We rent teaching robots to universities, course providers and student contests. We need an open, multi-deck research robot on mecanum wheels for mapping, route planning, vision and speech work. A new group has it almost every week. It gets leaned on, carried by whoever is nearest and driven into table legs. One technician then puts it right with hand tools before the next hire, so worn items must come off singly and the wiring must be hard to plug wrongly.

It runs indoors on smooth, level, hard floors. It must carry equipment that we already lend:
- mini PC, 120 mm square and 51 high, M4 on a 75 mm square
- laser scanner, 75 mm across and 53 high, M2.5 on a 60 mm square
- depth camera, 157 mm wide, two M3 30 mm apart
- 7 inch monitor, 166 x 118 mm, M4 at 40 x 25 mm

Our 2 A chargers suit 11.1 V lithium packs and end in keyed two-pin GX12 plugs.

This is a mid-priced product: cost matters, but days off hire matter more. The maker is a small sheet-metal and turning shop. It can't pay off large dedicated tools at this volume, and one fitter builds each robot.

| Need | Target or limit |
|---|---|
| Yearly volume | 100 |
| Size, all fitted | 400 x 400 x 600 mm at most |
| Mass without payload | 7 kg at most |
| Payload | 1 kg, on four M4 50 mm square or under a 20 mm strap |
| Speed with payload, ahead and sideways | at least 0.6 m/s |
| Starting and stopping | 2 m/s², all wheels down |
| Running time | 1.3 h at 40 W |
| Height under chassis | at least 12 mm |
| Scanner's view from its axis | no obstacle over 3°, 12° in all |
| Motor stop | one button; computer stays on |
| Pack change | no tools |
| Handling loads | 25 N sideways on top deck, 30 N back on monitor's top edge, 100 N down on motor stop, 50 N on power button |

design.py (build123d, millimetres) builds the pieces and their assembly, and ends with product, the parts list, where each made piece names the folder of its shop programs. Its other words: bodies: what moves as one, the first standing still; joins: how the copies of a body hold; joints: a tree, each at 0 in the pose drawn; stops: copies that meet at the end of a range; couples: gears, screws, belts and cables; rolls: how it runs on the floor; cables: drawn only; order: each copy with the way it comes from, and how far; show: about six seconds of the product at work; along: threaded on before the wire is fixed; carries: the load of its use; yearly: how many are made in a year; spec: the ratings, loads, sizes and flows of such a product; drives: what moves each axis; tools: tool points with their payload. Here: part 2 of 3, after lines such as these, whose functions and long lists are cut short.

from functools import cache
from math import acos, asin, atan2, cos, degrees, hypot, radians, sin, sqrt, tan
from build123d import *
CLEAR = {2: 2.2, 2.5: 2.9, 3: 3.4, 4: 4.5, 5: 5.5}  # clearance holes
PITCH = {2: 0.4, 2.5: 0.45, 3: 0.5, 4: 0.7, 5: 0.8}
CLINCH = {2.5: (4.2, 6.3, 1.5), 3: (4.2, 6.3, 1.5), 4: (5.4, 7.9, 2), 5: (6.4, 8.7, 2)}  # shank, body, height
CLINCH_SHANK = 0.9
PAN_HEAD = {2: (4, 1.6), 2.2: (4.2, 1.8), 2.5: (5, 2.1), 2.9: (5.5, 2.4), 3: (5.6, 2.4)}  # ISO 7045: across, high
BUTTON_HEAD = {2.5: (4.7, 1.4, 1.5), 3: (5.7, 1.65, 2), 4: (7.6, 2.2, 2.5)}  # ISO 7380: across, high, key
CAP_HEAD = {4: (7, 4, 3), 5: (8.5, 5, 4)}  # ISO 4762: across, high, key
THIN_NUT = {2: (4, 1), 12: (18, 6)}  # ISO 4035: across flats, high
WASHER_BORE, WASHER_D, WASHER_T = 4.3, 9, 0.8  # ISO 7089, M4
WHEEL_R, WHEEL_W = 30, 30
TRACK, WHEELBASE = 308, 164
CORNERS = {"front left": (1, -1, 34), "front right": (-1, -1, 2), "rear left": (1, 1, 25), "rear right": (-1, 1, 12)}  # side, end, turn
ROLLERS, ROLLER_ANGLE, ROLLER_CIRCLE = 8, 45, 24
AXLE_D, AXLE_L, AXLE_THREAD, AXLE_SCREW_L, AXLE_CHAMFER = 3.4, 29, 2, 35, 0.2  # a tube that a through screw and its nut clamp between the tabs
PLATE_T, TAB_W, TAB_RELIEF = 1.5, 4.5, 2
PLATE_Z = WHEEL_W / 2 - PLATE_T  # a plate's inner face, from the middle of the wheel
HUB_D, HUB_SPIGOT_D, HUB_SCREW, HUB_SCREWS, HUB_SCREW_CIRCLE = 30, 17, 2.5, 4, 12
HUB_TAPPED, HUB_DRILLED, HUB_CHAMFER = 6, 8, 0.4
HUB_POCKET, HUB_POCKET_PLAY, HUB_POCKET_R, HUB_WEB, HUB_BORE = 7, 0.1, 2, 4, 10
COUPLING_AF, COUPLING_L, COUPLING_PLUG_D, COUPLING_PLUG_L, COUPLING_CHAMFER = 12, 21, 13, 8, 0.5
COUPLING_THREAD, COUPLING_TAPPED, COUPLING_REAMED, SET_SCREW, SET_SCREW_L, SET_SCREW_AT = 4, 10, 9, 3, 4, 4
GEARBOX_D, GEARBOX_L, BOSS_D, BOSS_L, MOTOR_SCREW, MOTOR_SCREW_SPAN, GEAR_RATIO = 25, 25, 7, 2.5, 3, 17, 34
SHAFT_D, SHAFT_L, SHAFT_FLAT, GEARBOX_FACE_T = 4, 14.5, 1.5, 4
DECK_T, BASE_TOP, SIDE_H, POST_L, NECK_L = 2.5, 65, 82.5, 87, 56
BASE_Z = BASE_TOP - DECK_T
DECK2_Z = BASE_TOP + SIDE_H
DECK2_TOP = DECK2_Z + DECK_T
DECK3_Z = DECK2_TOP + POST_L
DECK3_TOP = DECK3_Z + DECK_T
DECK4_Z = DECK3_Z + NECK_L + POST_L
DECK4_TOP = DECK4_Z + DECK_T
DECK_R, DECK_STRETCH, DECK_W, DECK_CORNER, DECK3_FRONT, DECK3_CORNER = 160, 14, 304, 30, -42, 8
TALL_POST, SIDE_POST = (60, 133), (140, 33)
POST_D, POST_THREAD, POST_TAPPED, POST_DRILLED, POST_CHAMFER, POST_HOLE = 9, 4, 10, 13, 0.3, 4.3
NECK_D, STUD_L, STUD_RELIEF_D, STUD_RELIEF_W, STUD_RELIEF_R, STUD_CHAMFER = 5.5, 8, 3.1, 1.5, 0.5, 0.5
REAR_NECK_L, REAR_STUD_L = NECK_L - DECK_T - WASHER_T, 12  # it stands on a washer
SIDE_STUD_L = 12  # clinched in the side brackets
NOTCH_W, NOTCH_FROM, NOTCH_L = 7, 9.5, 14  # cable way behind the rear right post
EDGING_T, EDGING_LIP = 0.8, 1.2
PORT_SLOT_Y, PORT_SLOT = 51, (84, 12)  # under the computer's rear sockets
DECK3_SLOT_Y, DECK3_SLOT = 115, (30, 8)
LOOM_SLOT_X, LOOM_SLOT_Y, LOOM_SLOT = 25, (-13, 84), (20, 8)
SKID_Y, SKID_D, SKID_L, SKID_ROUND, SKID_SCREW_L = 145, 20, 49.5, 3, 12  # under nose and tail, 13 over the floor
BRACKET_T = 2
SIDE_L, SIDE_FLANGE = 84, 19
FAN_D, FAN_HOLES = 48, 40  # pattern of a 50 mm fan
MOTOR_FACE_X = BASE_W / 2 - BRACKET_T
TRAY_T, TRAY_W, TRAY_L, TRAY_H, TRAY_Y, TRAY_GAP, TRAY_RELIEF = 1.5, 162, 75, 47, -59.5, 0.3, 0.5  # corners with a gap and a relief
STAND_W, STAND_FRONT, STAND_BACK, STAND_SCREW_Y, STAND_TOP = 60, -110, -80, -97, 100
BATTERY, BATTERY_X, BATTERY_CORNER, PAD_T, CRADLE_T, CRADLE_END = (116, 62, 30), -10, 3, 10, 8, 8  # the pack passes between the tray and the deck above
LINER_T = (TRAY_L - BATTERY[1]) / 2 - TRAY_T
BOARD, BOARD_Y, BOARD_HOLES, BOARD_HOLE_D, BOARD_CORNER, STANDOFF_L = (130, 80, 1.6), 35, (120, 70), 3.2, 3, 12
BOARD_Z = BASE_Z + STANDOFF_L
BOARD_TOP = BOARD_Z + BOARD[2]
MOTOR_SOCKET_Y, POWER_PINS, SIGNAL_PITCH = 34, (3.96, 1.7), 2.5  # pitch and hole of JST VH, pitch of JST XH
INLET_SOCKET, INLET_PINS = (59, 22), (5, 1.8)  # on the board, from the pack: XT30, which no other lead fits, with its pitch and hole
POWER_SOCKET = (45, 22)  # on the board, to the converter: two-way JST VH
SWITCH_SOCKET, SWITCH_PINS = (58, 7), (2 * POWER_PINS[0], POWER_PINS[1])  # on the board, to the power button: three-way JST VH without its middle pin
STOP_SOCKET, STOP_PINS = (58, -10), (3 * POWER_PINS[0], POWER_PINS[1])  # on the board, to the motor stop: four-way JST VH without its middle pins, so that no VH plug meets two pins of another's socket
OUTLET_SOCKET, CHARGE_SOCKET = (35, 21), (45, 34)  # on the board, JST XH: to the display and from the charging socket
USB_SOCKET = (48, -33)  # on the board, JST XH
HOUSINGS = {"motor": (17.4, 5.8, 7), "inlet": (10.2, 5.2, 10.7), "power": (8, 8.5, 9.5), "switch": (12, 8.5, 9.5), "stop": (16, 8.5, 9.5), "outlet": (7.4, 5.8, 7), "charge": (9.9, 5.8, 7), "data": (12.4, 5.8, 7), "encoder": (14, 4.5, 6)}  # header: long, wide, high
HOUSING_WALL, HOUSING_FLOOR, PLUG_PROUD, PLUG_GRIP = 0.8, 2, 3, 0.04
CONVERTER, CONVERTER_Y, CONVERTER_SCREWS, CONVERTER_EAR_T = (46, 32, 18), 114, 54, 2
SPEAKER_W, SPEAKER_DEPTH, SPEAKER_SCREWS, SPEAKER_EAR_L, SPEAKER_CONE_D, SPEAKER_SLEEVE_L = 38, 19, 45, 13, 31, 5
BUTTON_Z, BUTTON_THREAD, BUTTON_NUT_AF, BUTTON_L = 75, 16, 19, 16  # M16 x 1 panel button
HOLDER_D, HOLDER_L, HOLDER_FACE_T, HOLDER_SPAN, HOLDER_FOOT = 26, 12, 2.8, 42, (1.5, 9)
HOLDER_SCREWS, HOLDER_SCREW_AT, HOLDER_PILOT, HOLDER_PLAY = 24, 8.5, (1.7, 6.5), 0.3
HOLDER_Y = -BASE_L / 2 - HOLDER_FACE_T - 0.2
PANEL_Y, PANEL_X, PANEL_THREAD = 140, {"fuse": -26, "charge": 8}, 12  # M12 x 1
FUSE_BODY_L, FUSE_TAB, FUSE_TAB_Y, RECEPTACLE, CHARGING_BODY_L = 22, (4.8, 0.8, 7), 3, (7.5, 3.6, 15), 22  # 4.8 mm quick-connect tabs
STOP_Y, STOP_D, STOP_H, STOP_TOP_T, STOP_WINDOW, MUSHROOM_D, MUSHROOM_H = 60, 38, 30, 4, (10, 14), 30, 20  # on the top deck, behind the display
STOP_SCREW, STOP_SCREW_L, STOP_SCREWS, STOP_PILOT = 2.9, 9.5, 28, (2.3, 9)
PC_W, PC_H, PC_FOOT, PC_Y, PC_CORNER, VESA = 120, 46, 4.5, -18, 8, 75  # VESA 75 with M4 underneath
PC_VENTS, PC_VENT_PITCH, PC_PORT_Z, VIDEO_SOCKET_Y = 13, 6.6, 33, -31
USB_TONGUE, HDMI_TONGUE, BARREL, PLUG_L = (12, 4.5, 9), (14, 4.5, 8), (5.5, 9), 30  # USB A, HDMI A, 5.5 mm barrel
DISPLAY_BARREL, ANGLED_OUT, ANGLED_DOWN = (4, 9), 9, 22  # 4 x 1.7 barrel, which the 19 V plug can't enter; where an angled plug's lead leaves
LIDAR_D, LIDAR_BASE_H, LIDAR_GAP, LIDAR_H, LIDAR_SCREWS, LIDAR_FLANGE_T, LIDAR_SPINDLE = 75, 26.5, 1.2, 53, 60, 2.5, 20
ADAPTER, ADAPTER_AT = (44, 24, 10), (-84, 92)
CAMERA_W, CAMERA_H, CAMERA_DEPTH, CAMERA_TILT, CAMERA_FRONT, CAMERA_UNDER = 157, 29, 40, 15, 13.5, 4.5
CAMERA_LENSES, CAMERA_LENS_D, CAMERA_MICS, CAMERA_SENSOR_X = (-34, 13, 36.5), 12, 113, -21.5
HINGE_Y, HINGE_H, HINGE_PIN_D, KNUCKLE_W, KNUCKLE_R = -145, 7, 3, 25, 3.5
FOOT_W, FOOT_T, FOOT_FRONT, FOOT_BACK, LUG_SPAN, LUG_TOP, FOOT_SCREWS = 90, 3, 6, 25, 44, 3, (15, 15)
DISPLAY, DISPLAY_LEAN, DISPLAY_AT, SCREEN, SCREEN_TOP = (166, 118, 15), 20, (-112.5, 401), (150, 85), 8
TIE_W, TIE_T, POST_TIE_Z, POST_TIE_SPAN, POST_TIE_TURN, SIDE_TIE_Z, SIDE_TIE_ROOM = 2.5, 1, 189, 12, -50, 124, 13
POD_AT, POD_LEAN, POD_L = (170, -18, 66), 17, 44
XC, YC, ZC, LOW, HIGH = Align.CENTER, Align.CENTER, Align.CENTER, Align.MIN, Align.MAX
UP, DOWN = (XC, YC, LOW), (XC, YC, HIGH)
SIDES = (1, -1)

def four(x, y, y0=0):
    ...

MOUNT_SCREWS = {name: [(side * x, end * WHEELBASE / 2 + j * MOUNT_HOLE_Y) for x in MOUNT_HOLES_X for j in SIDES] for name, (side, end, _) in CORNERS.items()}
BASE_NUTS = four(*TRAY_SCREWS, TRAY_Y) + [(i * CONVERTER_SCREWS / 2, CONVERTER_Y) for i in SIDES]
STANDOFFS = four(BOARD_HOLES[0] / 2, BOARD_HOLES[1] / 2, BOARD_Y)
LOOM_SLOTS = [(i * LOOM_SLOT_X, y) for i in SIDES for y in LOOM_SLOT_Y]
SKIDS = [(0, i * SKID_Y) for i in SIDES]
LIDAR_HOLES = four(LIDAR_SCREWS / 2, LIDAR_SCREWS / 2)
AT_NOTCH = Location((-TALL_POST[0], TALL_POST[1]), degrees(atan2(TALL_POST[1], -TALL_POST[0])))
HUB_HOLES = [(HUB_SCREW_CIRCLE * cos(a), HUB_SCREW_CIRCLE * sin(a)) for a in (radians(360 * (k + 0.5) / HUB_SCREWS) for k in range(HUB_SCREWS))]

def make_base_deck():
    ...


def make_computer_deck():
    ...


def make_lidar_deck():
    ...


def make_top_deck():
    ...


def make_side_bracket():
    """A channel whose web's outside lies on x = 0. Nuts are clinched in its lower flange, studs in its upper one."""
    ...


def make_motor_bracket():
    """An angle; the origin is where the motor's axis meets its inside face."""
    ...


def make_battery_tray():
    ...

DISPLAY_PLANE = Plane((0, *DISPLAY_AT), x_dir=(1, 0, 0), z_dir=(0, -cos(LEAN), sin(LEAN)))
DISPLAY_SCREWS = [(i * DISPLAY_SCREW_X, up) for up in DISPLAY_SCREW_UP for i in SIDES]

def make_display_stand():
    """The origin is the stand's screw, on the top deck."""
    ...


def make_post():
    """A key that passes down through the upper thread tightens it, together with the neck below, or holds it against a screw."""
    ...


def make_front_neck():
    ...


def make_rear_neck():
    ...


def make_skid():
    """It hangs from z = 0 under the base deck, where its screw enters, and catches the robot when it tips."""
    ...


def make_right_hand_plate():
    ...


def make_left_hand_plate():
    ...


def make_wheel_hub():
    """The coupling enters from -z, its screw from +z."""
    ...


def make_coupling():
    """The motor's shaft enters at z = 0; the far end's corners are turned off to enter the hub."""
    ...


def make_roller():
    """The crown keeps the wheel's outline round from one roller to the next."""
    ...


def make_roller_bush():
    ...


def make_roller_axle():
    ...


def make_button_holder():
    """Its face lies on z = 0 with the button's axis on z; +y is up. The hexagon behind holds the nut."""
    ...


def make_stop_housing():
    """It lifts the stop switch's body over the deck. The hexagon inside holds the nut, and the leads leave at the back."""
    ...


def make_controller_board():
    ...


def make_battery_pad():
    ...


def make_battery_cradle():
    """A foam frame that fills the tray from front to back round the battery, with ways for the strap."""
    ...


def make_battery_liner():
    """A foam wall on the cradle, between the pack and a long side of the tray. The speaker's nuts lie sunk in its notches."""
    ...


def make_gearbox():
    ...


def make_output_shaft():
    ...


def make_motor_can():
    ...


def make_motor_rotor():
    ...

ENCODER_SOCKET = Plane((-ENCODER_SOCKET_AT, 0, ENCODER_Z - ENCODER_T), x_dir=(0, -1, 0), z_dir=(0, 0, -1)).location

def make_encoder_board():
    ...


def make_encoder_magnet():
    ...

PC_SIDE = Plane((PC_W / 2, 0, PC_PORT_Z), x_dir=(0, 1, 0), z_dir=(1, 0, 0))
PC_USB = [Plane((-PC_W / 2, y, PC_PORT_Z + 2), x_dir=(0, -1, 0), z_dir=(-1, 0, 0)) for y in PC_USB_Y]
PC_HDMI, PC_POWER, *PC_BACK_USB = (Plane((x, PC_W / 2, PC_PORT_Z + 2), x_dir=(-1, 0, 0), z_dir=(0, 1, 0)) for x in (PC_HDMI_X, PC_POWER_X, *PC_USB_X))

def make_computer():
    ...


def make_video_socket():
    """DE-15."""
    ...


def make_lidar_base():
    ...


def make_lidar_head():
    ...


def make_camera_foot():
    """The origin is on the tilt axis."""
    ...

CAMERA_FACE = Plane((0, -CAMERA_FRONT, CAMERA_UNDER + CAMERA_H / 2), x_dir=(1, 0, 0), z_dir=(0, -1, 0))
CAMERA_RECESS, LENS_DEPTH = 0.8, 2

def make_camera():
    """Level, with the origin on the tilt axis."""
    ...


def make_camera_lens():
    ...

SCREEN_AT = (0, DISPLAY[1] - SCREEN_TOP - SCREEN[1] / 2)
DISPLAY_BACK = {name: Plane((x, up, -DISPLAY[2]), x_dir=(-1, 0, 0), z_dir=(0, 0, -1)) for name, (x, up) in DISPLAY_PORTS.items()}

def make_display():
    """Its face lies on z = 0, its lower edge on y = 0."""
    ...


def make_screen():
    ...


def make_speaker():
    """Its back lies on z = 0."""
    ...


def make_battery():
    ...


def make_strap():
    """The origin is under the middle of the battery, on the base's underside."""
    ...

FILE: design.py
def make_converter():
    with BuildPart() as converter:
        Box(*CONVERTER, align=UP)
        fillet(converter.edges().filter_by(Axis.Z), 2)
        with BuildSketch():
            SlotCenterToCenter(CONVERTER_SCREWS, 10)
            with GridLocations(CONVERTER_SCREWS, 0, 2, 1):
                Circle(CLEAR[3] / 2, mode=Mode.SUBTRACT)
        extrude(amount=CONVERTER_EAR_T)
        with Locations((0, 0, CONVERTER[2])):
            with GridLocations(0, 4, 1, 7):
                Box(CONVERTER[0], 2, 3, align=DOWN, mode=Mode.SUBTRACT)  # fins
    return converter.part


ADAPTER_SOCKET = Plane((ADAPTER[0] / 2 - HOUSINGS["data"][2], 0, -ADAPTER[2] / 2), x_dir=(0, 1, 0), z_dir=(1, 0, 0)).location


def make_adapter():
    with BuildPart() as adapter:
        Box(*ADAPTER, align=DOWN)
        fillet(adapter.edges().filter_by(Axis.Z), 3)
        with Locations(ADAPTER_SOCKET):
            Box(*HOUSINGS["data"], align=UP, mode=Mode.SUBTRACT)
            add(header("data"))  # JST XH, four ways
    return adapter.part


def switch_body():
    """The M16 neck of a panel switch from z = 0 down, with two shrouded screw terminals."""
    with BuildPart() as body:
        Cylinder(BUTTON_THREAD / 2, BUTTON_L, align=DOWN)
        with Locations([(0, j * 3, -BUTTON_L) for j in SIDES]):
            Box(8, 4, 5, align=DOWN)
    return body.part


def make_power_button():
    """The bezel bears on z = 0."""
    with BuildPart() as button:
        with BuildSketch():
            RegularPolygon(BUTTON_THREAD / 2 + 1, 6, major_radius=False, rotation=30)
        extrude(amount=2)
        chamfer(button.edges().group_by(Axis.Z)[-1], 0.6)
        Cylinder(6.8, 3.5, align=UP)
        fillet(button.edges().sort_by(Axis.Z)[-1], 0.6)
        add(switch_body())
    return button.part


def make_stop_switch():
    """The collar bears on z = 0."""
    with BuildPart() as switch:
        with Locations((0, 0, MUSHROOM_H)):
            Cylinder(MUSHROOM_D / 2, 8, align=DOWN)
        fillet(switch.edges().sort_by(Axis.Z)[-1], 5)
        Cylinder(7, MUSHROOM_H - 8, align=UP)
        Cylinder(BUTTON_THREAD / 2 + 2, 5, align=UP)
        add(switch_body())
    return switch.part


def make_fuse_holder():
    """The collar bears on z = 0."""
    with BuildPart() as holder:
        Cylinder(7.5, 2, align=UP)
        Cylinder(5.5, 9, align=UP)
        chamfer(holder.edges().sort_by(Axis.Z)[-1], 0.5)
        Cylinder(PANEL_THREAD / 2, FUSE_BODY_L, align=DOWN)
        with Locations([(0, j * FUSE_TAB_Y, -FUSE_BODY_L) for j in SIDES]):
            Box(*FUSE_TAB, align=DOWN)
    return holder.part


def make_receptacle():
    """A quick-connect receptacle in its insulating sleeve; the tab enters at z = 0."""
    with BuildPart() as receptacle:
        Box(*RECEPTACLE, align=DOWN)
        fillet(receptacle.edges().filter_by(Axis.Z), 1)
        Box(FUSE_TAB[0], FUSE_TAB[1] - PLUG_GRIP, FUSE_TAB[2] + 1, align=DOWN, mode=Mode.SUBTRACT)
    return receptacle.part


def make_charging_socket():
    """GX12 with two pins and a key, which only the charger's plug fits. The collar bears on z = 0, and a boot covers the lead's joints."""
    with BuildPart() as socket:
        Cylinder(7.5, 1.5, align=UP)
        Cylinder(PANEL_THREAD / 2, 6, align=UP)
        Cylinder(PANEL_THREAD / 2, 10, align=DOWN)
        Cylinder(4.5, CHARGING_BODY_L, align=DOWN)
        with BuildSketch(Plane.XY.offset(6)):
            Circle(4.6)
            with GridLocations(4, 0, 2, 1):
                Circle(0.5, mode=Mode.SUBTRACT)
            with Locations((0, 4.6)):
                Circle(1, mode=Mode.SUBTRACT)
        extrude(amount=-9, mode=Mode.SUBTRACT)
    return socket.part


def make_battery_plug():
    """A mated pair of T-plugs."""
    with BuildPart() as plug:
        Box(8, 14, 18)
        fillet(plug.edges().filter_by(Axis.Z), 1)
        with GridLocations(8, 0, 2, 1):
            with Locations([(0, 0, z) for z in (-6, -3, 0, 3, 6)]):
                Box(1, 14, 0.8, mode=Mode.SUBTRACT)
    return plug.part


def header(kind):
    """A shrouded header with a keyway in one wall."""
    long, wide, high = HOUSINGS[kind]
    with BuildPart() as socket:
        Box(long, wide, high, align=UP)
        with Locations((0, 0, HOUSING_FLOOR)):
            Box(long - 2 * HOUSING_WALL, wide - 2 * HOUSING_WALL, high, align=UP, mode=Mode.SUBTRACT)
            Box(1.5, wide, high, align=(XC, LOW, LOW), mode=Mode.SUBTRACT)
    return socket.part


def housing(kind):
    """The keyed crimp housing that goes into that header."""
    long, wide, high = HOUSINGS[kind]
    with BuildPart() as plug:
        with Locations((0, 0, HOUSING_FLOOR)):
            Box(long - 2 * HOUSING_WALL + PLUG_GRIP, wide - 2 * HOUSING_WALL + PLUG_GRIP, high + PLUG_PROUD - HOUSING_FLOOR, align=UP)
            Box(1.3, wide / 2, high - HOUSING_FLOOR, align=(XC, LOW, LOW))
    return plug.part


def moulded_plug(tongue):
    """A USB or HDMI plug; its shoulder lies on z = 0."""
    with BuildPart() as plug:
        with BuildSketch():
            RectangleRounded(tongue[0] + 4, tongue[1] + 3, 2)
        extrude(amount=PLUG_L - 8)
        chamfer(plug.edges().group_by(Axis.Z)[-1], 1)
        with Locations((0, 0, PLUG_L - 8)):
            Cone(2.7, 2.2, 8, align=UP)
        Box(tongue[0] + PLUG_GRIP, tongue[1] + PLUG_GRIP, tongue[2], align=DOWN)
    return plug.part


def angled_plug(tongue):
    """A USB, HDMI or barrel plug whose lead leaves toward -y; its shoulder lies on z = 0."""
    with BuildPart() as plug:
        with BuildSketch(Plane.YZ) as side:
            Polygon((4, 0), (4, ANGLED_OUT + 3.5), (8 - ANGLED_DOWN, ANGLED_OUT + 3.5), (8 - ANGLED_DOWN, ANGLED_OUT - 3.5), (-4, ANGLED_OUT - 3.5), (-4, 0), align=None)
            fillet(side.vertices().sort_by_distance((4, ANGLED_OUT + 3.5))[0], 4)
        extrude(amount=tongue[0] / 2 + 2, both=True)
        with Locations(Plane((0, 8 - ANGLED_DOWN, ANGLED_OUT), z_dir=(0, -1, 0))):
            Cone(2.7, 2.2, 8, align=UP)
        if tongue == BARREL:
            Cylinder((tongue[0] + PLUG_GRIP) / 2, tongue[1], align=DOWN)
        else:
            Box(tongue[0] + PLUG_GRIP, tongue[1] + PLUG_GRIP, tongue[2], align=DOWN)
    return plug.part


def round_plug(pin_d, pin_l, grip_d, rings=()):
    with BuildPart() as plug:
        Cylinder(grip_d / 2, PLUG_L - 8, align=UP)
        with Locations((0, 0, PLUG_L - 8)):
            Cone(grip_d / 2 - 1, 2, 8, align=UP)
        Cylinder(pin_d / 2, pin_l, align=DOWN)
        chamfer(plug.edges().sort_by(Axis.Z)[0], 0.5)
        for z in rings:  # between the poles
            with BuildSketch(Plane.XY.offset(-z)):
                Circle(pin_d)
                Circle(pin_d / 2 - 0.3, mode=Mode.SUBTRACT)
            extrude(amount=-1, mode=Mode.SUBTRACT)
    return plug.part


def make_volume_pod():
    with BuildPart() as pod:
        with BuildSketch(Plane.XZ):
            with BuildLine():
                Polyline((4, 5), (3, 5), (2.2, 0), (0, 0), (0, POD_L), (2.2, POD_L), (3, POD_L - 5), (4, POD_L - 5))
                ThreePointArc((4, POD_L - 5), (7.5, POD_L / 2), (4, 5))
            make_face()
        revolve(axis=Axis.Z)
        with BuildSketch(Plane.XZ.offset(6)):
            with Locations((0, POD_L * 0.6)):
                SlotOverall(8, 3.5, rotation=90)
        extrude(amount=3, mode=Mode.SUBTRACT)  # the thumb wheel's window
        with Locations(Plane((0, -3.2, POD_L * 0.6), z_dir=(1, 0, 0))):
            Cylinder(4, 2)  # the wheel
        with Locations(Plane((2.5, -4.5, POD_L * 0.76), z_dir=(0, -1, 0))):
            Cylinder(0.8, 4, align=UP, mode=Mode.SUBTRACT)  # the lamp's hole
        with BuildSketch(*[Plane.XY.offset(z) for z in (1.2, 3, POD_L - 3.6, POD_L - 1.8)]):  # ribs of the leads' sleeves
            Circle(4)
            Circle(2, mode=Mode.SUBTRACT)
        extrude(amount=0.6, mode=Mode.SUBTRACT)
    return pod.part


def edging(opening):
    """A channel strip bent round the inside of a deck's opening; in a notch it also closes the mouth. The deck's underside is z = 0."""
    with BuildSketch() as inside:
        add(opening)
        offset(amount=-EDGING_T)
    with BuildSketch() as lip:
        add(opening)
        offset(amount=EDGING_LIP)
    with BuildPart() as ring:
        for z, high, outline in ((-EDGING_T, EDGING_T, lip.sketch), (0, DECK_T, opening), (DECK_T, EDGING_T, lip.sketch)):
            with BuildSketch(Plane.XY.offset(z)):
                add(outline)
                add(inside.sketch, mode=Mode.SUBTRACT)
            extrude(amount=high)
    return ring.part


def make_post_tie():
    """Round a post at the origin and a hank beside it."""
    with BuildPart() as tie:
        with BuildSketch():
            with Locations((POST_TIE_SPAN / 2, 0)):
                SlotCenterToCenter(POST_TIE_SPAN, POST_D + 2 * TIE_T)
                SlotCenterToCenter(POST_TIE_SPAN, POST_D, mode=Mode.SUBTRACT)
        extrude(amount=TIE_W)
        with Locations((POST_TIE_SPAN + POST_D / 2 + 0.3, 0, TIE_W / 2)):
            Box(3, 4.5, 4, align=(LOW, YC, ZC))
    return tie.part


def square_tie(wide, high, tail):
    """Round a rectangle that starts at the origin, with its tail along -x."""
    with BuildPart() as tie:
        with BuildSketch():
            with Locations((-TIE_T, -TIE_T)):
                RectangleRounded(wide + 2 * TIE_T, high + 2 * TIE_T, 2, align=(LOW, LOW))
            Rectangle(wide, high, align=(LOW, LOW), mode=Mode.SUBTRACT)
            with Locations((1, 0)):
                Rectangle(tail, TIE_T, align=(HIGH, HIGH))
        extrude(amount=TIE_W)
        with Locations((0, -0.2, TIE_W / 2)):
            Box(4.5, 3, 4, align=(XC, HIGH, ZC))
    return tie.part


# ---- Bought: fasteners
@cache
def screw(kind, size, length):
    """A "pan", "button" or "cap" screw; its head bears on z = 0."""
    across, high, *key = {"pan": PAN_HEAD, "button": BUTTON_HEAD, "cap": CAP_HEAD}[kind][size]
    with BuildPart() as part:
        with BuildSketch(Plane.XZ):
            rim, crown = {"pan": (0.45, 0.3), "button": (0.15, 0.25), "cap": (0.9, 0.45)}[kind]
            with BuildLine():
                Polyline((across * crown, high), (0, high), (0, -length), (size * 0.38, -length), (size / 2, size * 0.12 - length), (size / 2, 0), (across / 2, 0), (across / 2, high * rim))
                RadiusArc((across / 2, high * rim), (across * crown, high), -across / 2)
            make_face()
        revolve(axis=Axis.Z)
        with BuildSketch(Plane.XY.offset(high)):
            if key:
                RegularPolygon(key[0] / 2, 6, major_radius=False)
            else:
                Rectangle(across / 2, size / 4)
                Rectangle(size / 4, across / 2)
        extrude(amount=-0.6 * high, mode=Mode.SUBTRACT)
    return part.part


def make_set_screw():
    with BuildPart() as part:
        Cylinder(SET_SCREW / 2, SET_SCREW_L, align=DOWN)
        chamfer(part.edges().sort_by(Axis.Z)[0], 0.4)
        with BuildSketch():
            RegularPolygon(1.5 / 2, 6, major_radius=False)
        extrude(amount=-1.5, mode=Mode.SUBTRACT)
    return part.part


@cache
def clinch_nut(size):
    shank, body, high = CLINCH[size]
    with BuildPart() as nut:
        Cylinder(body / 2, high, align=UP)
        Cylinder(shank / 2, CLINCH_SHANK, align=DOWN)
        Hole(size / 2)
    return nut.part


def make_standoff():
    with BuildPart() as standoff:
        Cylinder(CLINCH[3][0] / 2, STANDOFF_L, align=UP)
        Hole(3 / 2)
    return standoff.part


def make_stud():
    with BuildPart() as stud:
        Cylinder(POST_THREAD / 2, SIDE_STUD_L, align=UP)
        chamfer(stud.edges().sort_by(Axis.Z)[-1], STUD_CHAMFER)
    return stud.part


def make_washer():
    with BuildPart() as washer:
        Cylinder(WASHER_D / 2, WASHER_T, align=UP)
        Hole(WASHER_BORE / 2)
    return washer.part


@cache
def thin_nut(size, flats, high):
    with BuildPart() as nut:
        with BuildSketch():
            RegularPolygon(flats / 2, 6, major_radius=False)
            Circle(size / 2, mode=Mode.SUBTRACT)
        extrude(amount=high)
    return nut.part


# ---- Places
FLIP = Rot(180, 0, 0)


def facing(origin, way, x_dir=None):
    return Plane(origin, x_dir=x_dir, z_dir=way).location


def wheel_place(side, end, turn):
    """z points outward along the axle, x at the first roller."""
    return facing((side * TRACK / 2, end * WHEELBASE / 2, WHEEL_R), (side, 0, 0), (0, -cos(radians(turn)), sin(radians(turn))))


WHEELS = [wheel_place(*corner) for corner in CORNERS.values()]
HANDS = [-side * end for side, end, _ in CORNERS.values()]  # the upper rollers form an X
MOTORS = [facing((side * MOTOR_FACE_X, end * WHEELBASE / 2, WHEEL_R), (side, 0, 0), (0, 0, 1)) for side, end, _ in CORNERS.values()]
COUPLINGS = [wheel * Location((0, 0, HUB_POCKET - WHEEL_W / 2 - COUPLING_L), -90) for wheel in WHEELS]
ROLLER_PLACES = [wheel * Rot(0, 0, k * 360 / ROLLERS) * Pos(ROLLER_CIRCLE, 0, 0) * Rot(-hand * ROLLER_ANGLE, 0, 0) for wheel, hand in zip(WHEELS, HANDS) for k in range(ROLLERS)]
ENDS = (Location(), FLIP)
MOTOR_SOCKETS = [(side * LOOM_SLOT_X, end * MOTOR_SOCKET_Y) for side, end, _ in CORNERS.values()]
ON_BOARD = Pos(0, BOARD_Y, BOARD_TOP)
SOCKETS = {"motor": [ON_BOARD * Location(p, 180 * (p[1] < 0)) for p in MOTOR_SOCKETS], "inlet": [ON_BOARD * Location(INLET_SOCKET, 90)],
           "power": [ON_BOARD * Location(POWER_SOCKET, 90)], "switch": [ON_BOARD * Location(SWITCH_SOCKET, 90)], "stop": [ON_BOARD * Location(STOP_SOCKET, 90)],
           "outlet": [ON_BOARD * Location(OUTLET_SOCKET, 90)], "charge": [ON_BOARD * Pos(*CHARGE_SOCKET)], "data": [ON_BOARD * Pos(*USB_SOCKET)]}
AT_PC = Pos(0, PC_Y, DECK2_TOP)
AT_HINGE = Pos(0, HINGE_Y, DECK4_TOP + HINGE_H)
AT_CAMERA = AT_HINGE * Rot(-CAMERA_TILT, 0, 0)
AT_DISPLAY = DISPLAY_PLANE.location
AT_SPEAKER = facing((0, TRAY_Y - TRAY_L / 2, BASE_TOP + TRAY_H / 2), (0, -1, 0), (1, 0, 0))
AT_BUTTON = facing((0, HOLDER_Y, BUTTON_Z), (0, -1, 0), (1, 0, 0))
AT_POD = Location(POD_AT, (-12, POD_LEAN, 20))
AT_BATTERY_PLUG = Pos(66, -78, 114)
AT_STOP = Location((0, STOP_Y, DECK4_TOP + STOP_H), 90)
AT_ADAPTER = Pos(*ADAPTER_AT, DECK3_Z)
AT_AUDIO_PLUG = facing((111, -47, BASE_TOP + 3.5), (0.2, 1, 0))
AT_POST_TIE = Location((-SIDE_POST[0], -SIDE_POST[1], POST_TIE_Z), POST_TIE_TURN)
SIDE_TIE_GRIP = SIDE_L / 2 - sqrt((FAN_D / 2) ** 2 - (SIDE_TIE_Z + TIE_W - BASE_TOP - SIDE_H / 2) ** 2)
USB_PLUGS, BACK_USB_PLUGS = ([AT_PC * plane.location for plane in planes] for planes in (PC_USB, PC_BACK_USB))
BACK_HDMI_PLUG, BARREL_PLUG = AT_PC * PC_HDMI.location, AT_PC * PC_POWER.location
HDMI_PLUG, DISPLAY_PLUG = (AT_DISPLAY * DISPLAY_BACK[port].location for port in ("video", "power"))
LOWER_POSTS = four(*TALL_POST) + four(*SIDE_POST)
PANEL = {name: Pos(x, PANEL_Y, DECK2_TOP) for name, x in PANEL_X.items()}
RECEPTACLES = [PANEL["fuse"] * Pos(0, j * FUSE_TAB_Y, -FUSE_BODY_L) for j in (-1, 1)]

if __name__ == "__main__":
    side_bracket, motor_bracket, post, front_neck, rear_neck = make_side_bracket(), make_motor_bracket(), make_post(), make_front_neck(), make_rear_neck()
    right_plate, left_plate, hub, coupling = make_right_hand_plate(), make_left_hand_plate(), make_wheel_hub(), make_coupling()
    roller, bush, axle, set_screw, standoff, lens = make_roller(), make_roller_bush(), make_roller_axle(), make_set_screw(), make_standoff(), make_camera_lens()
    gearbox, output_shaft, can, rotor, encoder, magnet = make_gearbox(), make_output_shaft(), make_motor_can(), make_motor_rotor(), make_encoder_board(), make_encoder_magnet()
    headers, housings = {kind: header(kind) for kind in SOCKETS}, {kind: housing(kind) for kind in HOUSINGS}
    usb_plug, angled_usb_plug, receptacle, stud, washer, liner = moulded_plug(USB_TONGUE), angled_plug(USB_TONGUE), make_receptacle(), make_stud(), make_washer(), make_battery_liner()
    notch_edging, loom_edging = edging(SlotOverall(NOTCH_L, NOTCH_W)), edging(SlotOverall(*LOOM_SLOT))
    skid, mount_screws = make_skid(), [p for screws in MOUNT_SCREWS.values() for p in screws]
    assembly = Compound(children=[
        Pos(0, 0, BASE_Z) * make_base_deck(),  # Base deck-1
        Pos(0, 0, DECK2_Z) * make_computer_deck(),  # Computer deck-1
        Pos(0, 0, DECK3_Z) * make_lidar_deck(),  # Lidar deck-1
        Pos(0, 0, DECK4_Z) * make_top_deck(),  # Top deck-1
        *[Rot(0, 0, turn) * Pos(DECK_W / 2, 0, BASE_TOP) * side_bracket for turn in (0, 180)],  # Side bracket
        *[Pos(*p, BASE_TOP + BRACKET_T) * clinch_nut(4) for p in four(*SIDE_POST)],  # Side nut
        *[Pos(*p, BASE_Z) * FLIP * screw("button", 4, 8) for p in four(*SIDE_POST)],  # Side screw
        *[Pos(*p, DECK2_Z - BRACKET_T) * stud for p in four(*SIDE_POST)],  # Side stud
        *[Pos(*p, DECK2_TOP) * post for p in LOWER_POSTS],  # Post
        *[Pos(*p, DECK4_Z - POST_L) * post for p in four(*TALL_POST)],  # Post
        *[Pos(*p, DECK3_Z) * front_neck for p in four(*TALL_POST)[:2]],  # Front neck
        *[Pos(*p, DECK3_TOP) * washer for p in four(*TALL_POST)[2:]],  # Neck washer
        *[Pos(*p, DECK3_TOP + WASHER_T) * rear_neck for p in four(*TALL_POST)[2:]],  # Rear neck
        *[Pos(*p, DECK2_Z) * FLIP * screw("button", 4, 10) for p in four(*TALL_POST)],  # Post screw
        *[Pos(*p, DECK3_TOP) * screw("button", 4, 10) for p in four(*SIDE_POST)],  # Post screw
        *[Pos(*p, DECK4_TOP) * screw("button", 4, 10) for p in four(*TALL_POST)],  # Post screw
        *[Location(motor.position, 90 - side * 90) * motor_bracket for motor, (side, _, _) in zip(MOTORS, CORNERS.values())],  # Motor bracket
        *[Pos(*p, BASE_Z - BRACKET_T) * FLIP * clinch_nut(3) for p in mount_screws],  # Bracket nut
        *[Pos(*p, BASE_TOP) * screw("button", 3, 8) for p in mount_screws],  # Bracket screw
        *[motor * gearbox for motor in MOTORS],  # Gearbox
        *[motor * can for motor in MOTORS],  # Motor can
        *[motor * rotor for motor in MOTORS],  # Motor rotor
        *[motor * encoder for motor in MOTORS],  # Encoder board
        *[motor * magnet for motor in MOTORS],  # Encoder magnet
        *[motor * ENCODER_SOCKET * housings["encoder"] for motor in MOTORS],  # Encoder plug
        *[wheel * Pos(0, 0, MOTOR_FACE_X - TRACK / 2) * output_shaft for wheel in WHEELS],  # Output shaft
        *[motor * Pos(i * MOTOR_SCREW_SPAN / 2, 0, BRACKET_T) * screw("pan", MOTOR_SCREW, 5) for motor in MOTORS for i in SIDES],  # Motor screw
        *[place * coupling for place in COUPLINGS],  # Coupling
        *[place * facing((0, SHAFT_FLAT + SET_SCREW_L, SET_SCREW_AT), (0, 1, 0)) * set_screw for place in COUPLINGS],  # Set screw
        *[wheel * hub for wheel in WHEELS],  # Wheel hub
        *[wheel * Pos(0, 0, HUB_POCKET + HUB_WEB - WHEEL_W / 2) * screw("cap", COUPLING_THREAD, 12) for wheel in WHEELS],  # Wheel screw
        *[wheel * end * Pos(0, 0, PLATE_Z) * right_plate for wheel, hand in zip(WHEELS, HANDS) if hand > 0 for end in ENDS],  # Right hand plate
        *[wheel * end * Pos(0, 0, PLATE_Z) * left_plate for wheel, hand in zip(WHEELS, HANDS) if hand < 0 for end in ENDS],  # Left hand plate
        *[wheel * end * Pos(*p, WHEEL_W / 2) * screw("pan", HUB_SCREW, 6) for wheel in WHEELS for end in ENDS for p in HUB_HOLES],  # Hub screw
        *[place * roller for place in ROLLER_PLACES],  # Roller
        *[place * axle for place in ROLLER_PLACES],  # Roller axle
        *[place * bush for place in ROLLER_PLACES],  # Roller bush
        *[place * Pos(0, 0, AXLE_L / 2 + PLATE_T) * screw("pan", AXLE_THREAD, AXLE_SCREW_L) for place in ROLLER_PLACES],  # Roller screw
        *[place * FLIP * Location((0, 0, AXLE_L / 2 + PLATE_T), 30) * thin_nut(AXLE_THREAD, *THIN_NUT[AXLE_THREAD]) for place in ROLLER_PLACES],  # Roller nut
        *[Pos(*p, BASE_Z) * FLIP * clinch_nut(3) for p in BASE_NUTS],  # Base nut
        *[Pos(*p, BASE_Z) * skid for p in SKIDS],  # Skid
        *[Pos(*p, BASE_TOP) * screw("button", 4, SKID_SCREW_L) for p in SKIDS],  # Skid screw
        Pos(0, TRAY_Y, BASE_TOP) * make_battery_tray(),  # Battery tray-1
        *[Pos(*p, BASE_TOP + TRAY_T) * screw("button", 3, 6) for p in BASE_NUTS[:4]],  # Tray screw
        Pos(BATTERY_X, TRAY_Y, BASE_TOP + TRAY_T) * make_battery_pad(),  # Battery pad-1
        Pos(BATTERY_X, TRAY_Y, BASE_TOP + TRAY_T + PAD_T) * make_battery_cradle(),  # Battery cradle-1
        *[facing((BATTERY_X, TRAY_Y + y, BASE_TOP + TRAY_T + PAD_T + CRADLE_T), (0, -1, 0), (1, 0, 0)) * liner for y in (-BATTERY[1] / 2, BATTERY[1] / 2 + LINER_T)],  # Battery liner
        Pos(BATTERY_X, TRAY_Y, BASE_TOP + TRAY_T + PAD_T) * make_battery(),  # Battery-1
        Pos(BATTERY_X, TRAY_Y, BASE_Z) * make_strap(),  # Battery strap-1
        AT_BATTERY_PLUG * make_battery_plug(),  # Battery plug-1
        *[Pos(*p, BASE_Z) * standoff for p in STANDOFFS],  # Standoff
        Pos(0, BOARD_Y, BOARD_Z) * make_controller_board(),  # Controller board-1
        *[Pos(*p, BOARD_TOP) * screw("button", 3, 6) for p in STANDOFFS],  # Board screw
        *[place * headers["motor"] for place in SOCKETS["motor"]],  # Motor socket

        *[place * housings["motor"] for place in SOCKETS["motor"]],  # Motor plug
        *[place * headers["inlet"] for place in SOCKETS["inlet"]],  # Inlet socket
        *[place * housings["inlet"] for place in SOCKETS["inlet"]],  # Inlet plug
        *[place * headers["power"] for place in SOCKETS["power"]],  # Power socket
        *[place * housings["power"] for place in SOCKETS["power"]],  # Power plug
        *[place * headers["switch"] for place in SOCKETS["switch"]],  # Switch socket
        *[place * housings["switch"] for place in SOCKETS["switch"]],  # Switch plug
        *[place * headers["stop"] for place in SOCKETS["stop"]],  # Stop socket
        *[place * housings["stop"] for place in SOCKETS["stop"]],  # Stop plug
        *[place * headers["outlet"] for place in SOCKETS["outlet"]],  # Outlet socket
        *[place * housings["outlet"] for place in SOCKETS["outlet"]],  # Outlet plug
        *[place * headers["charge"] for place in SOCKETS["charge"]],  # Charge socket
        *[place * housings["charge"] for place in SOCKETS["charge"]],  # Charge plug
        *[place * headers["data"] for place in SOCKETS["data"]],  # Data socket
        *[place * housings["data"] for place in SOCKETS["data"] + [AT_ADAPTER * ADAPTER_SOCKET]],  # Data plug
        Pos(0, CONVERTER_Y, BASE_TOP) * make_converter(),  # Converter-1
        *[Pos(*p, BASE_TOP + CONVERTER_EAR_T) * screw("button", 3, 8) for p in BASE_NUTS[4:]],  # Converter screw
        AT_SPEAKER * make_speaker(),  # Speaker-1
        *[AT_SPEAKER * Pos(i * SPEAKER_SCREWS / 2, 0, -TRAY_T) * FLIP * clinch_nut(2.5) for i in SIDES],  # Speaker nut
        *[AT_SPEAKER * Pos(i * SPEAKER_SCREWS / 2, 0, SPEAKER_EAR_L) * screw("button", 2.5, 16) for i in SIDES],  # Speaker screw
        AT_POD * make_volume_pod(),  # Volume pod-1
        AT_AUDIO_PLUG * round_plug(3.5, 14, 7, rings=(5, 9)),  # Audio plug-1
        AT_BUTTON * make_button_holder(),  # Button holder-1
        AT_BUTTON * make_power_button(),  # Power button-1
        AT_BUTTON * Pos(0, 0, -HOLDER_FACE_T) * FLIP * thin_nut(BUTTON_THREAD, BUTTON_NUT_AF, 3),  # Button nut-1
        *[Pos(i * HOLDER_SCREWS / 2, HOLDER_Y + HOLDER_SCREW_AT, BASE_Z) * FLIP * screw("pan", 2.2, 8) for i in SIDES],  # Holder screw
        PANEL["fuse"] * make_fuse_holder(),  # Fuse holder-1
        PANEL["fuse"] * Pos(0, 0, -DECK_T) * FLIP * thin_nut(PANEL_THREAD, *THIN_NUT[PANEL_THREAD]),  # Fuse nut-1
        *[place * receptacle for place in RECEPTACLES],  # Fuse receptacle
        PANEL["charge"] * make_charging_socket(),  # Charging socket-1
        PANEL["charge"] * Pos(0, 0, -DECK_T) * FLIP * thin_nut(PANEL_THREAD, *THIN_NUT[PANEL_THREAD]),  # Socket nut-1
        Pos(0, STOP_Y, DECK4_TOP) * make_stop_housing(),  # Stop housing-1
        AT_STOP * make_stop_switch(),  # Motor stop switch-1
        AT_STOP * Pos(0, 0, -STOP_TOP_T) * FLIP * thin_nut(BUTTON_THREAD, BUTTON_NUT_AF, 3),  # Switch nut-1
        *[Pos(i * STOP_SCREWS / 2, STOP_Y, DECK4_Z) * FLIP * screw("pan", STOP_SCREW, STOP_SCREW_L) for i in SIDES],  # Stop screw
        AT_PC * make_computer(),  # Computer-1
        AT_PC * PC_SIDE.location * Pos(VIDEO_SOCKET_Y, -2, 0) * make_video_socket(),  # Video socket-1
        *[Pos(*p, DECK2_Z) * FLIP * screw("button", 4, 8) for p in four(VESA / 2, VESA / 2, PC_Y)],  # Computer screw
        *[place * usb_plug for place in USB_PLUGS],  # USB plug
        *[place * angled_usb_plug for place in BACK_USB_PLUGS],  # Angled USB plug
        BACK_HDMI_PLUG * angled_plug(HDMI_TONGUE),  # Angled HDMI plug-1
        BARREL_PLUG * angled_plug(BARREL),  # Barrel plug-1
        HDMI_PLUG * moulded_plug(HDMI_TONGUE),  # HDMI plug-1
        DISPLAY_PLUG * round_plug(DISPLAY_BARREL[0] + PLUG_GRIP, DISPLAY_BARREL[1], 7.5),  # Display plug-1
        Pos(0, 0, DECK3_TOP) * make_lidar_base(),  # Lidar base-1
        Pos(0, 0, DECK3_TOP) * make_lidar_head(),  # Lidar head-1
        *[Pos(*p, DECK3_TOP + LIDAR_FLANGE_T) * screw("button", 2.5, 8) for p in LIDAR_HOLES],  # Lidar screw
        AT_ADAPTER * make_adapter(),  # Lidar adapter-1
        facing((ADAPTER_AT[0] - TIE_W / 2, ADAPTER_AT[1] - ADAPTER[1] / 2, DECK3_Z - ADAPTER[2]), (1, 0, 0), (0, 1, 0)) * square_tie(ADAPTER[1], ADAPTER[2] + DECK_T, 5),  # Adapter tie-1
        *[AT_NOTCH * Pos(NOTCH_FROM + (NOTCH_L - NOTCH_W) / 2, 0, z) * notch_edging for z in (DECK2_Z, DECK3_Z, DECK4_Z)],  # Notch edging
        *[Pos(*p, BASE_Z) * loom_edging for p in LOOM_SLOTS],  # Loom edging
        Pos(0, PORT_SLOT_Y, DECK2_Z) * edging(SlotOverall(*PORT_SLOT)),  # Computer edging-1
        Pos(0, DECK3_SLOT_Y, DECK3_Z) * edging(SlotOverall(*DECK3_SLOT)),  # Lidar edging-1
        AT_POST_TIE * make_post_tie(),  # Post tie-1
        Pos(DECK_W / 2 - BRACKET_T, -SIDE_L / 2, SIDE_TIE_Z) * square_tie(SIDE_TIE_ROOM, SIDE_TIE_GRIP, 38),  # Bracket tie-1
        AT_HINGE * make_camera_foot(),  # Camera foot-1
        AT_CAMERA * make_camera(),  # Camera-1
        *[AT_CAMERA * CAMERA_FACE.location * Pos(x, 0, -CAMERA_RECESS - LENS_DEPTH) * lens for x in CAMERA_LENSES],  # Camera lens
        *[Pos(i * FOOT_SCREWS[0], HINGE_Y + FOOT_SCREWS[1], DECK4_Z) * FLIP * screw("button", 3, 6) for i in SIDES],  # Camera screw
        Pos(0, STAND_SCREW_Y, DECK4_TOP) * make_display_stand(),  # Display stand-1
        Pos(0, STAND_SCREW_Y, DECK4_TOP + BRACKET_T) * clinch_nut(5),  # Stand nut-1
        Pos(0, STAND_SCREW_Y, DECK4_Z) * FLIP * screw("cap", 5, 8),  # Stand screw-1
        AT_DISPLAY * make_display(),  # Display-1
        AT_DISPLAY * Pos(*SCREEN_AT, -3) * make_screen(),  # Screen-1
        *[AT_DISPLAY * Pos(*p, -DISPLAY[2] - BRACKET_T) * FLIP * screw("button", 4, 8) for p in DISPLAY_SCREWS],  # Display screw
    ])


# ---- The product
def copies(piece, first, last=None):
    return [f"{piece}-{k}" for k in range(first, (last or first) + 1)]


def nth(piece, each, k):
    """The k-th set of `each` copies, counted from 0."""
    return copies(piece, k * each + 1, (k + 1) * each)


def way(place, direction=(0, 0, 1)):
    return [round(v, 6) for v in (place * Pos(*direction)).position - place.position]


def spot(place, *point):
    return tuple((place * Pos(*point)).position)


def put(names, direction=None, travel=20):
    return {"put": names if isinstance(names, list) else [names], **({"from": list(direction), "travel": travel} if direction else {})}


def brought(names, *path):
    return {"put": names, "path": [list(move) for move in path]}


def thread(size, start, end, pitch=None, male=False):
    return {"male": male, "d": size, "pitch": pitch or PITCH[size], "from": list(start), "to": list(end)}


def made(folder, material, finish, *threads):
    return {"folder": folder, "material": material, "finish": finish, **({"threads": list(threads)} if threads else {})}


def bought(name, finish, material, grams, *threads):
    return {"bought": name, "finish": finish, "material": material, "grams": grams, **({"threads": list(threads)} if threads else {})}


def standard(name, finish="stainless steel"):
    return {"bought": name, "finish": finish}


def stud_threads(length, lower_stud):
    return thread(POST_THREAD, (0, 0, -STUD_RELIEF_W), (0, 0, -lower_stud), male=True), thread(POST_THREAD, (0, 0, length + STUD_RELIEF_W), (0, 0, length + STUD_L), male=True)


SHEET, STAINLESS, BLUE, BLACK, WHITE, BLACKENED = "aluminium 5052-H32", "stainless steel 303", "#12a0c8 anodised aluminium", "black plastic", "white plastic", "blackened steel"
GEARMOTOR = f"25 mm brushed gear motor 12 V 7 W, {GEAR_RATIO}:1 spur gearbox with hardened shaft, 280 rpm, with Hall encoder"
LIDAR, CAMERA = "2D lidar 360 degrees 12 Hz 5 V 2.5 W with its own motor", "structured-light depth camera USB 5 V 2.5 W on a torque hinge foot"
COMPUTER, MONITOR = "mini PC 19 V 15 W", "7 inch HDMI monitor 12 V 5 W"
# Screws and nuts of the wheels, couplings and motor mounts, and all threads of posts and necks, go in with medium thread locker; the posts are tightened to 1 N m by their sockets; threads are plain
PIECES = {
    "Base deck": made("base_deck", SHEET, BLUE),
    "Computer deck": made("computer_deck", SHEET, BLUE),
    "Lidar deck": made("lidar_deck", SHEET, BLUE, *[thread(2.5, (*p, DECK_T), (*p, 0)) for p in LIDAR_HOLES]),
    "Top deck": made("top_deck", SHEET, BLUE),
    "Side bracket": made("side_bracket", SHEET, BLUE),
    "Battery tray": made("battery_tray", SHEET, BLUE),
    "Display stand": made("display_stand", SHEET, BLUE),
    "Motor bracket": made("motor_bracket", "mild steel S235", "black paint"),
    "Post": made("post", STAINLESS, "stainless steel", thread(POST_THREAD, (0, 0, 0), (0, 0, POST_TAPPED)), thread(POST_THREAD, (0, 0, POST_L), (0, 0, POST_L - POST_TAPPED))),
    "Front neck": made("front_neck", "stainless steel 17-4PH H1150", "stainless steel", *stud_threads(NECK_L, STUD_L)),
    "Rear neck": made("rear_neck", "stainless steel 17-4PH H1150", "stainless steel", *stud_threads(REAR_NECK_L, REAR_STUD_L)),
    "Skid": made("skid", "PA6", BLACK, thread(POST_THREAD, (0, 0, 0), (0, 0, -POST_TAPPED))),
    "Coupling": made("coupling", "brass C360", "brass", thread(COUPLING_THREAD, (0, 0, COUPLING_L), (0, 0, COUPLING_L - COUPLING_TAPPED)), thread(SET_SCREW, (0, COUPLING_AF / 2, SET_SCREW_AT), (0, SHAFT_D / 2, SET_SCREW_AT))),
    "Wheel hub": made("wheel_hub", "aluminium 6061-T6", "aluminium", *[thread(HUB_SCREW, (*p, i * PLATE_Z), (*p, i * (PLATE_Z - HUB_TAPPED))) for p in HUB_HOLES for i in SIDES]),
    "Right hand plate": made("right_hand_plate", SHEET, "aluminium"),
    "Left hand plate": made("left_hand_plate", SHEET, "aluminium"),
    "Roller": made("roller", "TPU", "black rubber"),
    "Roller bush": made("roller_bush", "phosphor bronze", "bronze"),
    "Roller axle": made("roller_axle", STAINLESS, "stainless steel"),
    "Button holder": made("button_holder", "PETG", WHITE),
    "Stop housing": made("stop_housing", "PETG", BLACK),
    "Controller board": made("controller_board", "FR4", "green plastic"),
    "Battery pad": made("battery_pad", "foam", "black foam"),
    "Battery cradle": made("battery_cradle", "foam", "black foam"),
    "Battery liner": made("battery_liner", "foam", "black foam"),
    "Gearbox": bought(GEARMOTOR, "stainless steel", "steel", 38, *[thread(MOTOR_SCREW, (i * MOTOR_SCREW_SPAN / 2, 0, 0), (i * MOTOR_SCREW_SPAN / 2, 0, -GEARBOX_FACE_T)) for i in SIDES]),
    "Output shaft": bought(GEARMOTOR, "steel", "steel", 6),
    "Motor can": bought(GEARMOTOR, "zinc steel", "steel", 42),
    "Motor rotor": bought(GEARMOTOR, "copper", "steel", 20),
    "Encoder board": bought(GEARMOTOR, "green plastic", "FR4", 3),
    "Encoder magnet": bought(GEARMOTOR, BLACK, "ferrite", 2),
    "Computer": bought(COMPUTER, BLACK, "ABS", 420, *[thread(4, (*p, 0), (*p, 8)) for p in four(VESA / 2, VESA / 2)]),
    "Video socket": bought(COMPUTER, "#4a7fd0 plastic", "PBT-GF30", 5),
    "Lidar base": bought(LIDAR, BLACK, "ABS", 120),
    "Lidar head": bought(LIDAR, BLACK, "ABS", 70),
    "Lidar adapter": bought("USB serial adapter for the lidar 5 V, cased", BLACK, "ABS", 12),
    "Camera foot": bought(CAMERA, BLACK, "zinc", 45, *[thread(3, (i * FOOT_SCREWS[0], FOOT_SCREWS[1], -HINGE_H), (i * FOOT_SCREWS[0], FOOT_SCREWS[1], FOOT_T - HINGE_H)) for i in SIDES]),
    "Camera": bought(CAMERA, BLACK, "ABS", 200),
    "Camera lens": bought(CAMERA, "#6c7074 plastic", "glass", 0.5),
    "Display": bought(MONITOR, BLACK, "ABS", 190, *[thread(4, (*p, -DISPLAY[2]), (*p, 8 - DISPLAY[2])) for p in DISPLAY_SCREWS]),
    "Screen": bought(MONITOR, "#2a2c2c plastic", "glass", 70),
    "Speaker": bought("boxed speaker 4 ohm 3 W", BLACK, "ABS", 30),
    "Volume pod": bought("in-line USB sound module with amplifier, line input and volume control 5 V 3 W", BLACK, "ABS", 8),
    "Audio plug": bought("3.5 mm jack plug, moulded on its lead", BLACK, "PVC", 3),
    "Battery": bought("lithium-polymer battery pack 3S 11.1 V 5.2 Ah, with protection board, thermistor and pull tab", BLACK, "PVC", 330),
    "Battery strap": {**bought("hook-and-loop strap 20 x 400", "black fabric", "fabric", 6), "flexible": True},
    "Battery plug": bought("T-plug pair 30 A", "#8c1820 plastic", "PA6", 5),
    "Converter": bought("potted step-up converter 12 V to 19 V 3 A, with flying leads", "aluminium", "aluminium", 50),
    "Power button": bought("16 mm latching metal push button switch 24 V 10 A", "stainless steel", "stainless steel", 16, thread(BUTTON_THREAD, (0, 0, 0), (0, 0, -BUTTON_L), 1, True)),
    "Button nut": bought("panel nut M16x1", "stainless steel", "brass", 3, thread(BUTTON_THREAD, (0, 0, 0), (0, 0, 3), 1)),
    "Fuse holder": bought("panel fuse holder 5 x 20 with fuse 10 A", BLACK, "bakelite", 7, thread(PANEL_THREAD, (0, 0, 0), (0, 0, -12), 1, True)),
    "Fuse receptacle": bought("insulated quick-connect receptacle 4.8 x 0.8, 15 A", "#2850b0 plastic", "PA6", 0.7),
    "Motor stop switch": bought("16 mm latching mushroom stop switch, normally closed, twist to release, 24 V 10 A", "#c0281e plastic", "PA6", 16, thread(BUTTON_THREAD, (0, 0, 0), (0, 0, -BUTTON_L), 1, True)),
    "Switch nut": bought("panel nut M16x1", "stainless steel", "brass", 3, thread(BUTTON_THREAD, (0, 0, 0), (0, 0, 3), 1)),
    "Charging socket": bought("GX12 keyed panel socket 2 ways 5 A, with booted lead", "chrome", "zinc", 7, thread(PANEL_THREAD, (0, 0, 0), (0, 0, -10), 1, True)),
    "Encoder plug": bought("JST PH plug 6 ways 2 A", WHITE, "PA6", 0.4),
    "Motor socket": bought("JST XH header 6 ways 3 A", WHITE, "PA6", 0.6),
    "Motor plug": bought("JST XH plug 6 ways 3 A", WHITE, "PA6", 0.6),
    "Inlet socket": bought("XT30 board connector 2 ways 15 A, male (XT30UPB-M)", "yellow plastic", "PA6", 0.9),
    "Inlet plug": bought("XT30 plug 2 ways 15 A, female (XT30U-F)", "yellow plastic", "PA6", 0.9),
    "Power socket": bought("JST VH header 2 ways 10 A", WHITE, "PA6", 0.7),
    "Power plug": bought("JST VH plug 2 ways 10 A", WHITE, "PA6", 0.7),
    "Switch socket": bought("JST VH header 3 ways 10 A, middle pin omitted (B2P3-VH)", WHITE, "PA6", 0.9),
    "Switch plug": bought("JST VH plug 3 ways 10 A, middle way empty (VHR-3N)", WHITE, "PA6", 0.9),
    "Stop socket": bought("JST VH header 4 ways 10 A, both middle pins omitted", WHITE, "PA6", 1.1),
    "Stop plug": bought("JST VH plug 4 ways 10 A, both middle ways empty (VHR-4N)", WHITE, "PA6", 1.1),
    "Outlet socket": bought("JST XH header 2 ways 3 A", WHITE, "PA6", 0.3),
    "Outlet plug": bought("JST XH plug 2 ways 3 A", WHITE, "PA6", 0.3),
    "Charge socket": bought("JST XH header 3 ways 3 A", WHITE, "PA6", 0.4),
    "Charge plug": bought("JST XH plug 3 ways 3 A", WHITE, "PA6", 0.4),
    "Data socket": bought("JST XH header 4 ways", WHITE, "PA6", 0.4),
    "Data plug": bought("JST XH plug 4 ways", WHITE, "PA6", 0.4),
    "USB plug": bought("USB A plug, moulded on its lead", BLACK, "PVC", 6),
    "HDMI plug": bought("HDMI plug, moulded on its lead", BLACK, "PVC", 7),
    "Angled USB plug": bought("right-angle USB A plug, moulded on its lead", BLACK, "PVC", 6),
    "Angled HDMI plug": bought("right-angle HDMI plug, moulded on its lead", BLACK, "PVC", 7),
    "Barrel plug": bought("right-angle 5.5 mm barrel plug 5 A, moulded on its lead", BLACK, "PVC", 4),
    "Display plug": bought("4 x 1.7 mm barrel plug 2 A, moulded on its lead", BLACK, "PVC", 3),
    **{f"{name} edging": {**bought(f"adhesive-lined grommet edging for 2.5 mm sheet, {length} long", BLACK, "PA6", grams), "flexible": True}
       for name, length, grams in (("Notch", 36, 0.2), ("Loom", 49, 0.3), ("Computer", 182, 1), ("Lidar", 69, 0.4))},
    **{f"{name} tie": {**bought("cable tie 2.5 x 150", WHITE, "PA6", 0.4), "flexible": True} for name in ("Post", "Bracket", "Adapter")},
    "Roller screw": bought(f"long pan head machine screw M2 x {AXLE_SCREW_L}, A2, cross recess", "stainless steel", "stainless steel", 0.8, thread(AXLE_THREAD, (0, 0, 0), (0, 0, -AXLE_SCREW_L), male=True)),
    "Fuse nut": standard("ISO4035 M12x1"), "Socket nut": standard("ISO4035 M12x1"), "Roller nut": standard("ISO4035 M2"), "Neck washer": standard("ISO7089 M4"), "Side stud": standard(f"STUD M4x{SIDE_STUD_L}"),
    "Side nut": standard("CLINCH M4", BLACKENED), "Bracket nut": standard("CLINCH M3", "zinc steel"), "Base nut": standard("CLINCH M3", "zinc steel"),
    "Speaker nut": standard("CLINCH M2.5", "zinc steel"), "Stand nut": standard("CLINCH M5", "zinc steel"), "Standoff": standard(f"STANDOFF M3x{STANDOFF_L}", "zinc steel"),
    "Side screw": standard("ISO7380 M4x8", BLACKENED), "Computer screw": standard("ISO7380 M4x8", BLACKENED), "Display screw": standard("ISO7380 M4x8", BLACKENED),
    "Bracket screw": standard("ISO7380 M3x8", BLACKENED), "Tray screw": standard("ISO7380 M3x6", BLACKENED), "Converter screw": standard("ISO7380 M3x8", BLACKENED),
    "Speaker screw": standard("ISO7380 M2.5x16", BLACKENED), "Lidar screw": standard("ISO7380 M2.5x8", BLACKENED), "Set screw": standard("ISO4026 M3x4", BLACKENED),
    "Post screw": standard("ISO7380 M4x10"), "Skid screw": standard(f"ISO7380 M4x{SKID_SCREW_L}"), "Camera screw": standard("ISO7380 M3x6"), "Stand screw": standard("ISO4762 M5x8"), "Wheel screw": standard("ISO4762 M4x12"),
    "Motor screw": standard("ISO7045 M3x5"), "Board screw": standard("ISO7380 M3x6"), "Hub screw": standard("ISO7045 M2.5x6"),
    "Holder screw": standard("TAPPING 2.2x8"), "Stop screw": standard(f"TAPPING {STOP_SCREW}x{STOP_SCREW_L}"),
}

ABOVE, BELOW, AHEAD, BEHIND, RIGHT, LEFT = (0, 0, 1), (0, 0, -1), (0, -1, 0), (0, 1, 0), (-1, 0, 0), (1, 0, 0)
bodies = {"frame": ["Base deck-1"], "lidar head": ["Lidar head-1"], "camera": ["Camera-1", *copies("Camera lens", 1, 3)]}
joints, joins, couples, drives, drive_steps = [], [], [], [], []
for k, (corner, wheel, hand) in enumerate(zip(CORNERS, WHEELS, HANDS)):
    n, name, outward, inward = k + 1, f"{corner} wheel", way(wheel), way(wheel, BELOW)
    plates = nth("Right hand plate" if hand > 0 else "Left hand plate", 2, HANDS[:k].count(hand))
    gearmotor = [f"{piece}-{n}" for piece in ("Gearbox", "Motor can", "Encoder board", "Output shaft", "Motor rotor", "Encoder magnet")]
    bodies[name] = [f"{piece}-{n}" for piece in ("Output shaft", "Coupling", "Set screw", "Wheel hub", "Wheel screw")] + plates + nth("Hub screw", 2 * HUB_SCREWS, k) + [copy for piece in ("Roller axle", "Roller screw", "Roller nut") for copy in nth(piece, ROLLERS, k)]
    bodies[f"{corner} rotor"] = gearmotor[4:]
    joints += [{"name": moves, "type": "hinge", "on": "frame", "moves": moves, "at": list(MOTORS[k].position), "axis": [1, 0, 0]} for moves in (name, f"{corner} rotor")]
    couples.append({"follows": f"{corner} rotor", "drive": name, "ratio": GEAR_RATIO, "between": [f"Motor rotor-{n}", f"Output shaft-{n}"], "unit": True})
    # 0.39 N m/A x 0.75 through the gears, at 0.6 and 1.5 A. The controller starts and stops at 2 m/s2 and holds the speed to 0.73 m/s; the wheels of one axle stay down to 3.8, and with the payload to 4.3
    drives.append({"joint": name, "by": [f"Motor can-{n}", f"Motor rotor-{n}"], "rated": 0.15, "peak": 0.4, "speed": 1400, "brake": False})
    joins += [[nut, f"Motor bracket-{n}", "press"] for nut in nth("Bracket nut", 4, k)]  # clinched
    wheel_steps = [put(f"Wheel hub-{n}"), put(plates[0], outward), put(nth("Hub screw", HUB_SCREWS, 2 * k), outward), put(plates[1], inward)]
    for r in range(k * ROLLERS, (k + 1) * ROLLERS):
        place, body, (tread, bush, axle, bolt, nut) = ROLLER_PLACES[r], f"{corner} roller {r % ROLLERS + 1}", (f"Roller{part}-{r + 1}" for part in ("", " bush", " axle", " screw", " nut"))
        bodies[body] = [tread, bush]
        joints.append({"name": body, "type": "hinge", "on": name, "moves": body, "at": list(place.position), "axis": way(place)})
        joins.append([tread, bush, "overmould"])  # the two come from the mould as one
        wheel_steps += [{"group": body, "steps": [put(bush), put(tread, way(place), 30), put(axle, way(place), 33)]}, put(f"@{body}", way(place, (1, 0, 0)), 15), put(bolt, way(place), 38), put(nut, way(place, BELOW), 6)]
    wheel_steps.append(put(nth("Hub screw", HUB_SCREWS, 2 * k + 1), inward))  # last: until the nuts are tight the inner plate turns on its spigot, which opens the tabs by 0.3
    drive_steps += [{"group": f"{corner} drive", "steps": [put(f"Motor bracket-{n}"), put(nth("Bracket nut", 4, k), BELOW, 5), put(gearmotor, inward, 55), put(nth("Motor screw", 2, k), outward), put(f"Encoder plug-{n}", inward, 8),
                                                          put(f"Coupling-{n}", outward), put(f"Set screw-{n}", way(wheel, (1, 0, 0)), 8)]},
                    put(f"@{corner} drive", BELOW), put(nth("Bracket screw", 4, k), ABOVE),
                    {"group": name, "steps": wheel_steps}, put(f"@{name}", outward), put(f"Wheel screw-{n}", outward, 35)]

# The camera's underside stops on the foot: on its rear edge looking up, on the lugs looking down
TILT_UP = degrees(atan2(HINGE_H - FOOT_T, FOOT_BACK) + asin(CAMERA_UNDER / hypot(HINGE_H - FOOT_T, FOOT_BACK)))
TILT_DOWN = degrees(atan2(FOOT_FRONT, LUG_TOP) - acos(CAMERA_UNDER / hypot(FOOT_FRONT, LUG_TOP)))
TILT_RANGE = [round(CAMERA_TILT - TILT_UP, 1), round(CAMERA_TILT + TILT_DOWN, 1)]
joints += [{"name": "lidar scan", "type": "hinge", "on": "frame", "moves": "lidar head", "at": [0, 0, DECK3_TOP + LIDAR_BASE_H], "axis": [0, 0, 1]},
           {"name": "camera tilt", "type": "hinge", "on": "frame", "moves": "camera", "at": list(AT_HINGE.position), "axis": [1, 0, 0], "range": TILT_RANGE, "holds_by": ["Camera foot-1", "Camera-1"]}]
drives.append({"joint": "lidar scan", "by": ["Lidar base-1", "Lidar head-1"], "rated": 0.01, "peak": 0.02, "speed": 4320, "brake": False})

HEADERS = [f"{kind.capitalize()} socket-{k + 1}" for kind, places in SOCKETS.items() for k in range(len(places))]
BOARD_PLUGS = [name.replace("socket", "plug") for name in HEADERS]
# Clinch nuts, studs and standoffs hold by the sheet that flows into their groove, which is not drawn
joins += [[name, "Base deck-1", "press"] for name in copies("Base nut", 1, 6) + copies("Standoff", 1, 4)]
joins += [[f"{piece}-{k + 1}", f"Side bracket-{k % 2 + 1}", "press"] for piece in ("Side nut", "Side stud") for k in range(4)]
joins += [[name, "Battery tray-1", "press"] for name in copies("Speaker nut", 1, 2)] + [["Stand nut-1", "Display stand-1", "press"]]
joins += [[name, "Controller board-1", "solder"] for name in HEADERS] + [[plug, socket, "press"] for plug, socket in zip(BOARD_PLUGS, HEADERS)]
BACK_PLUGS = [*copies("Angled USB plug", 1, 2), "Angled HDMI plug-1", "Barrel plug-1"]
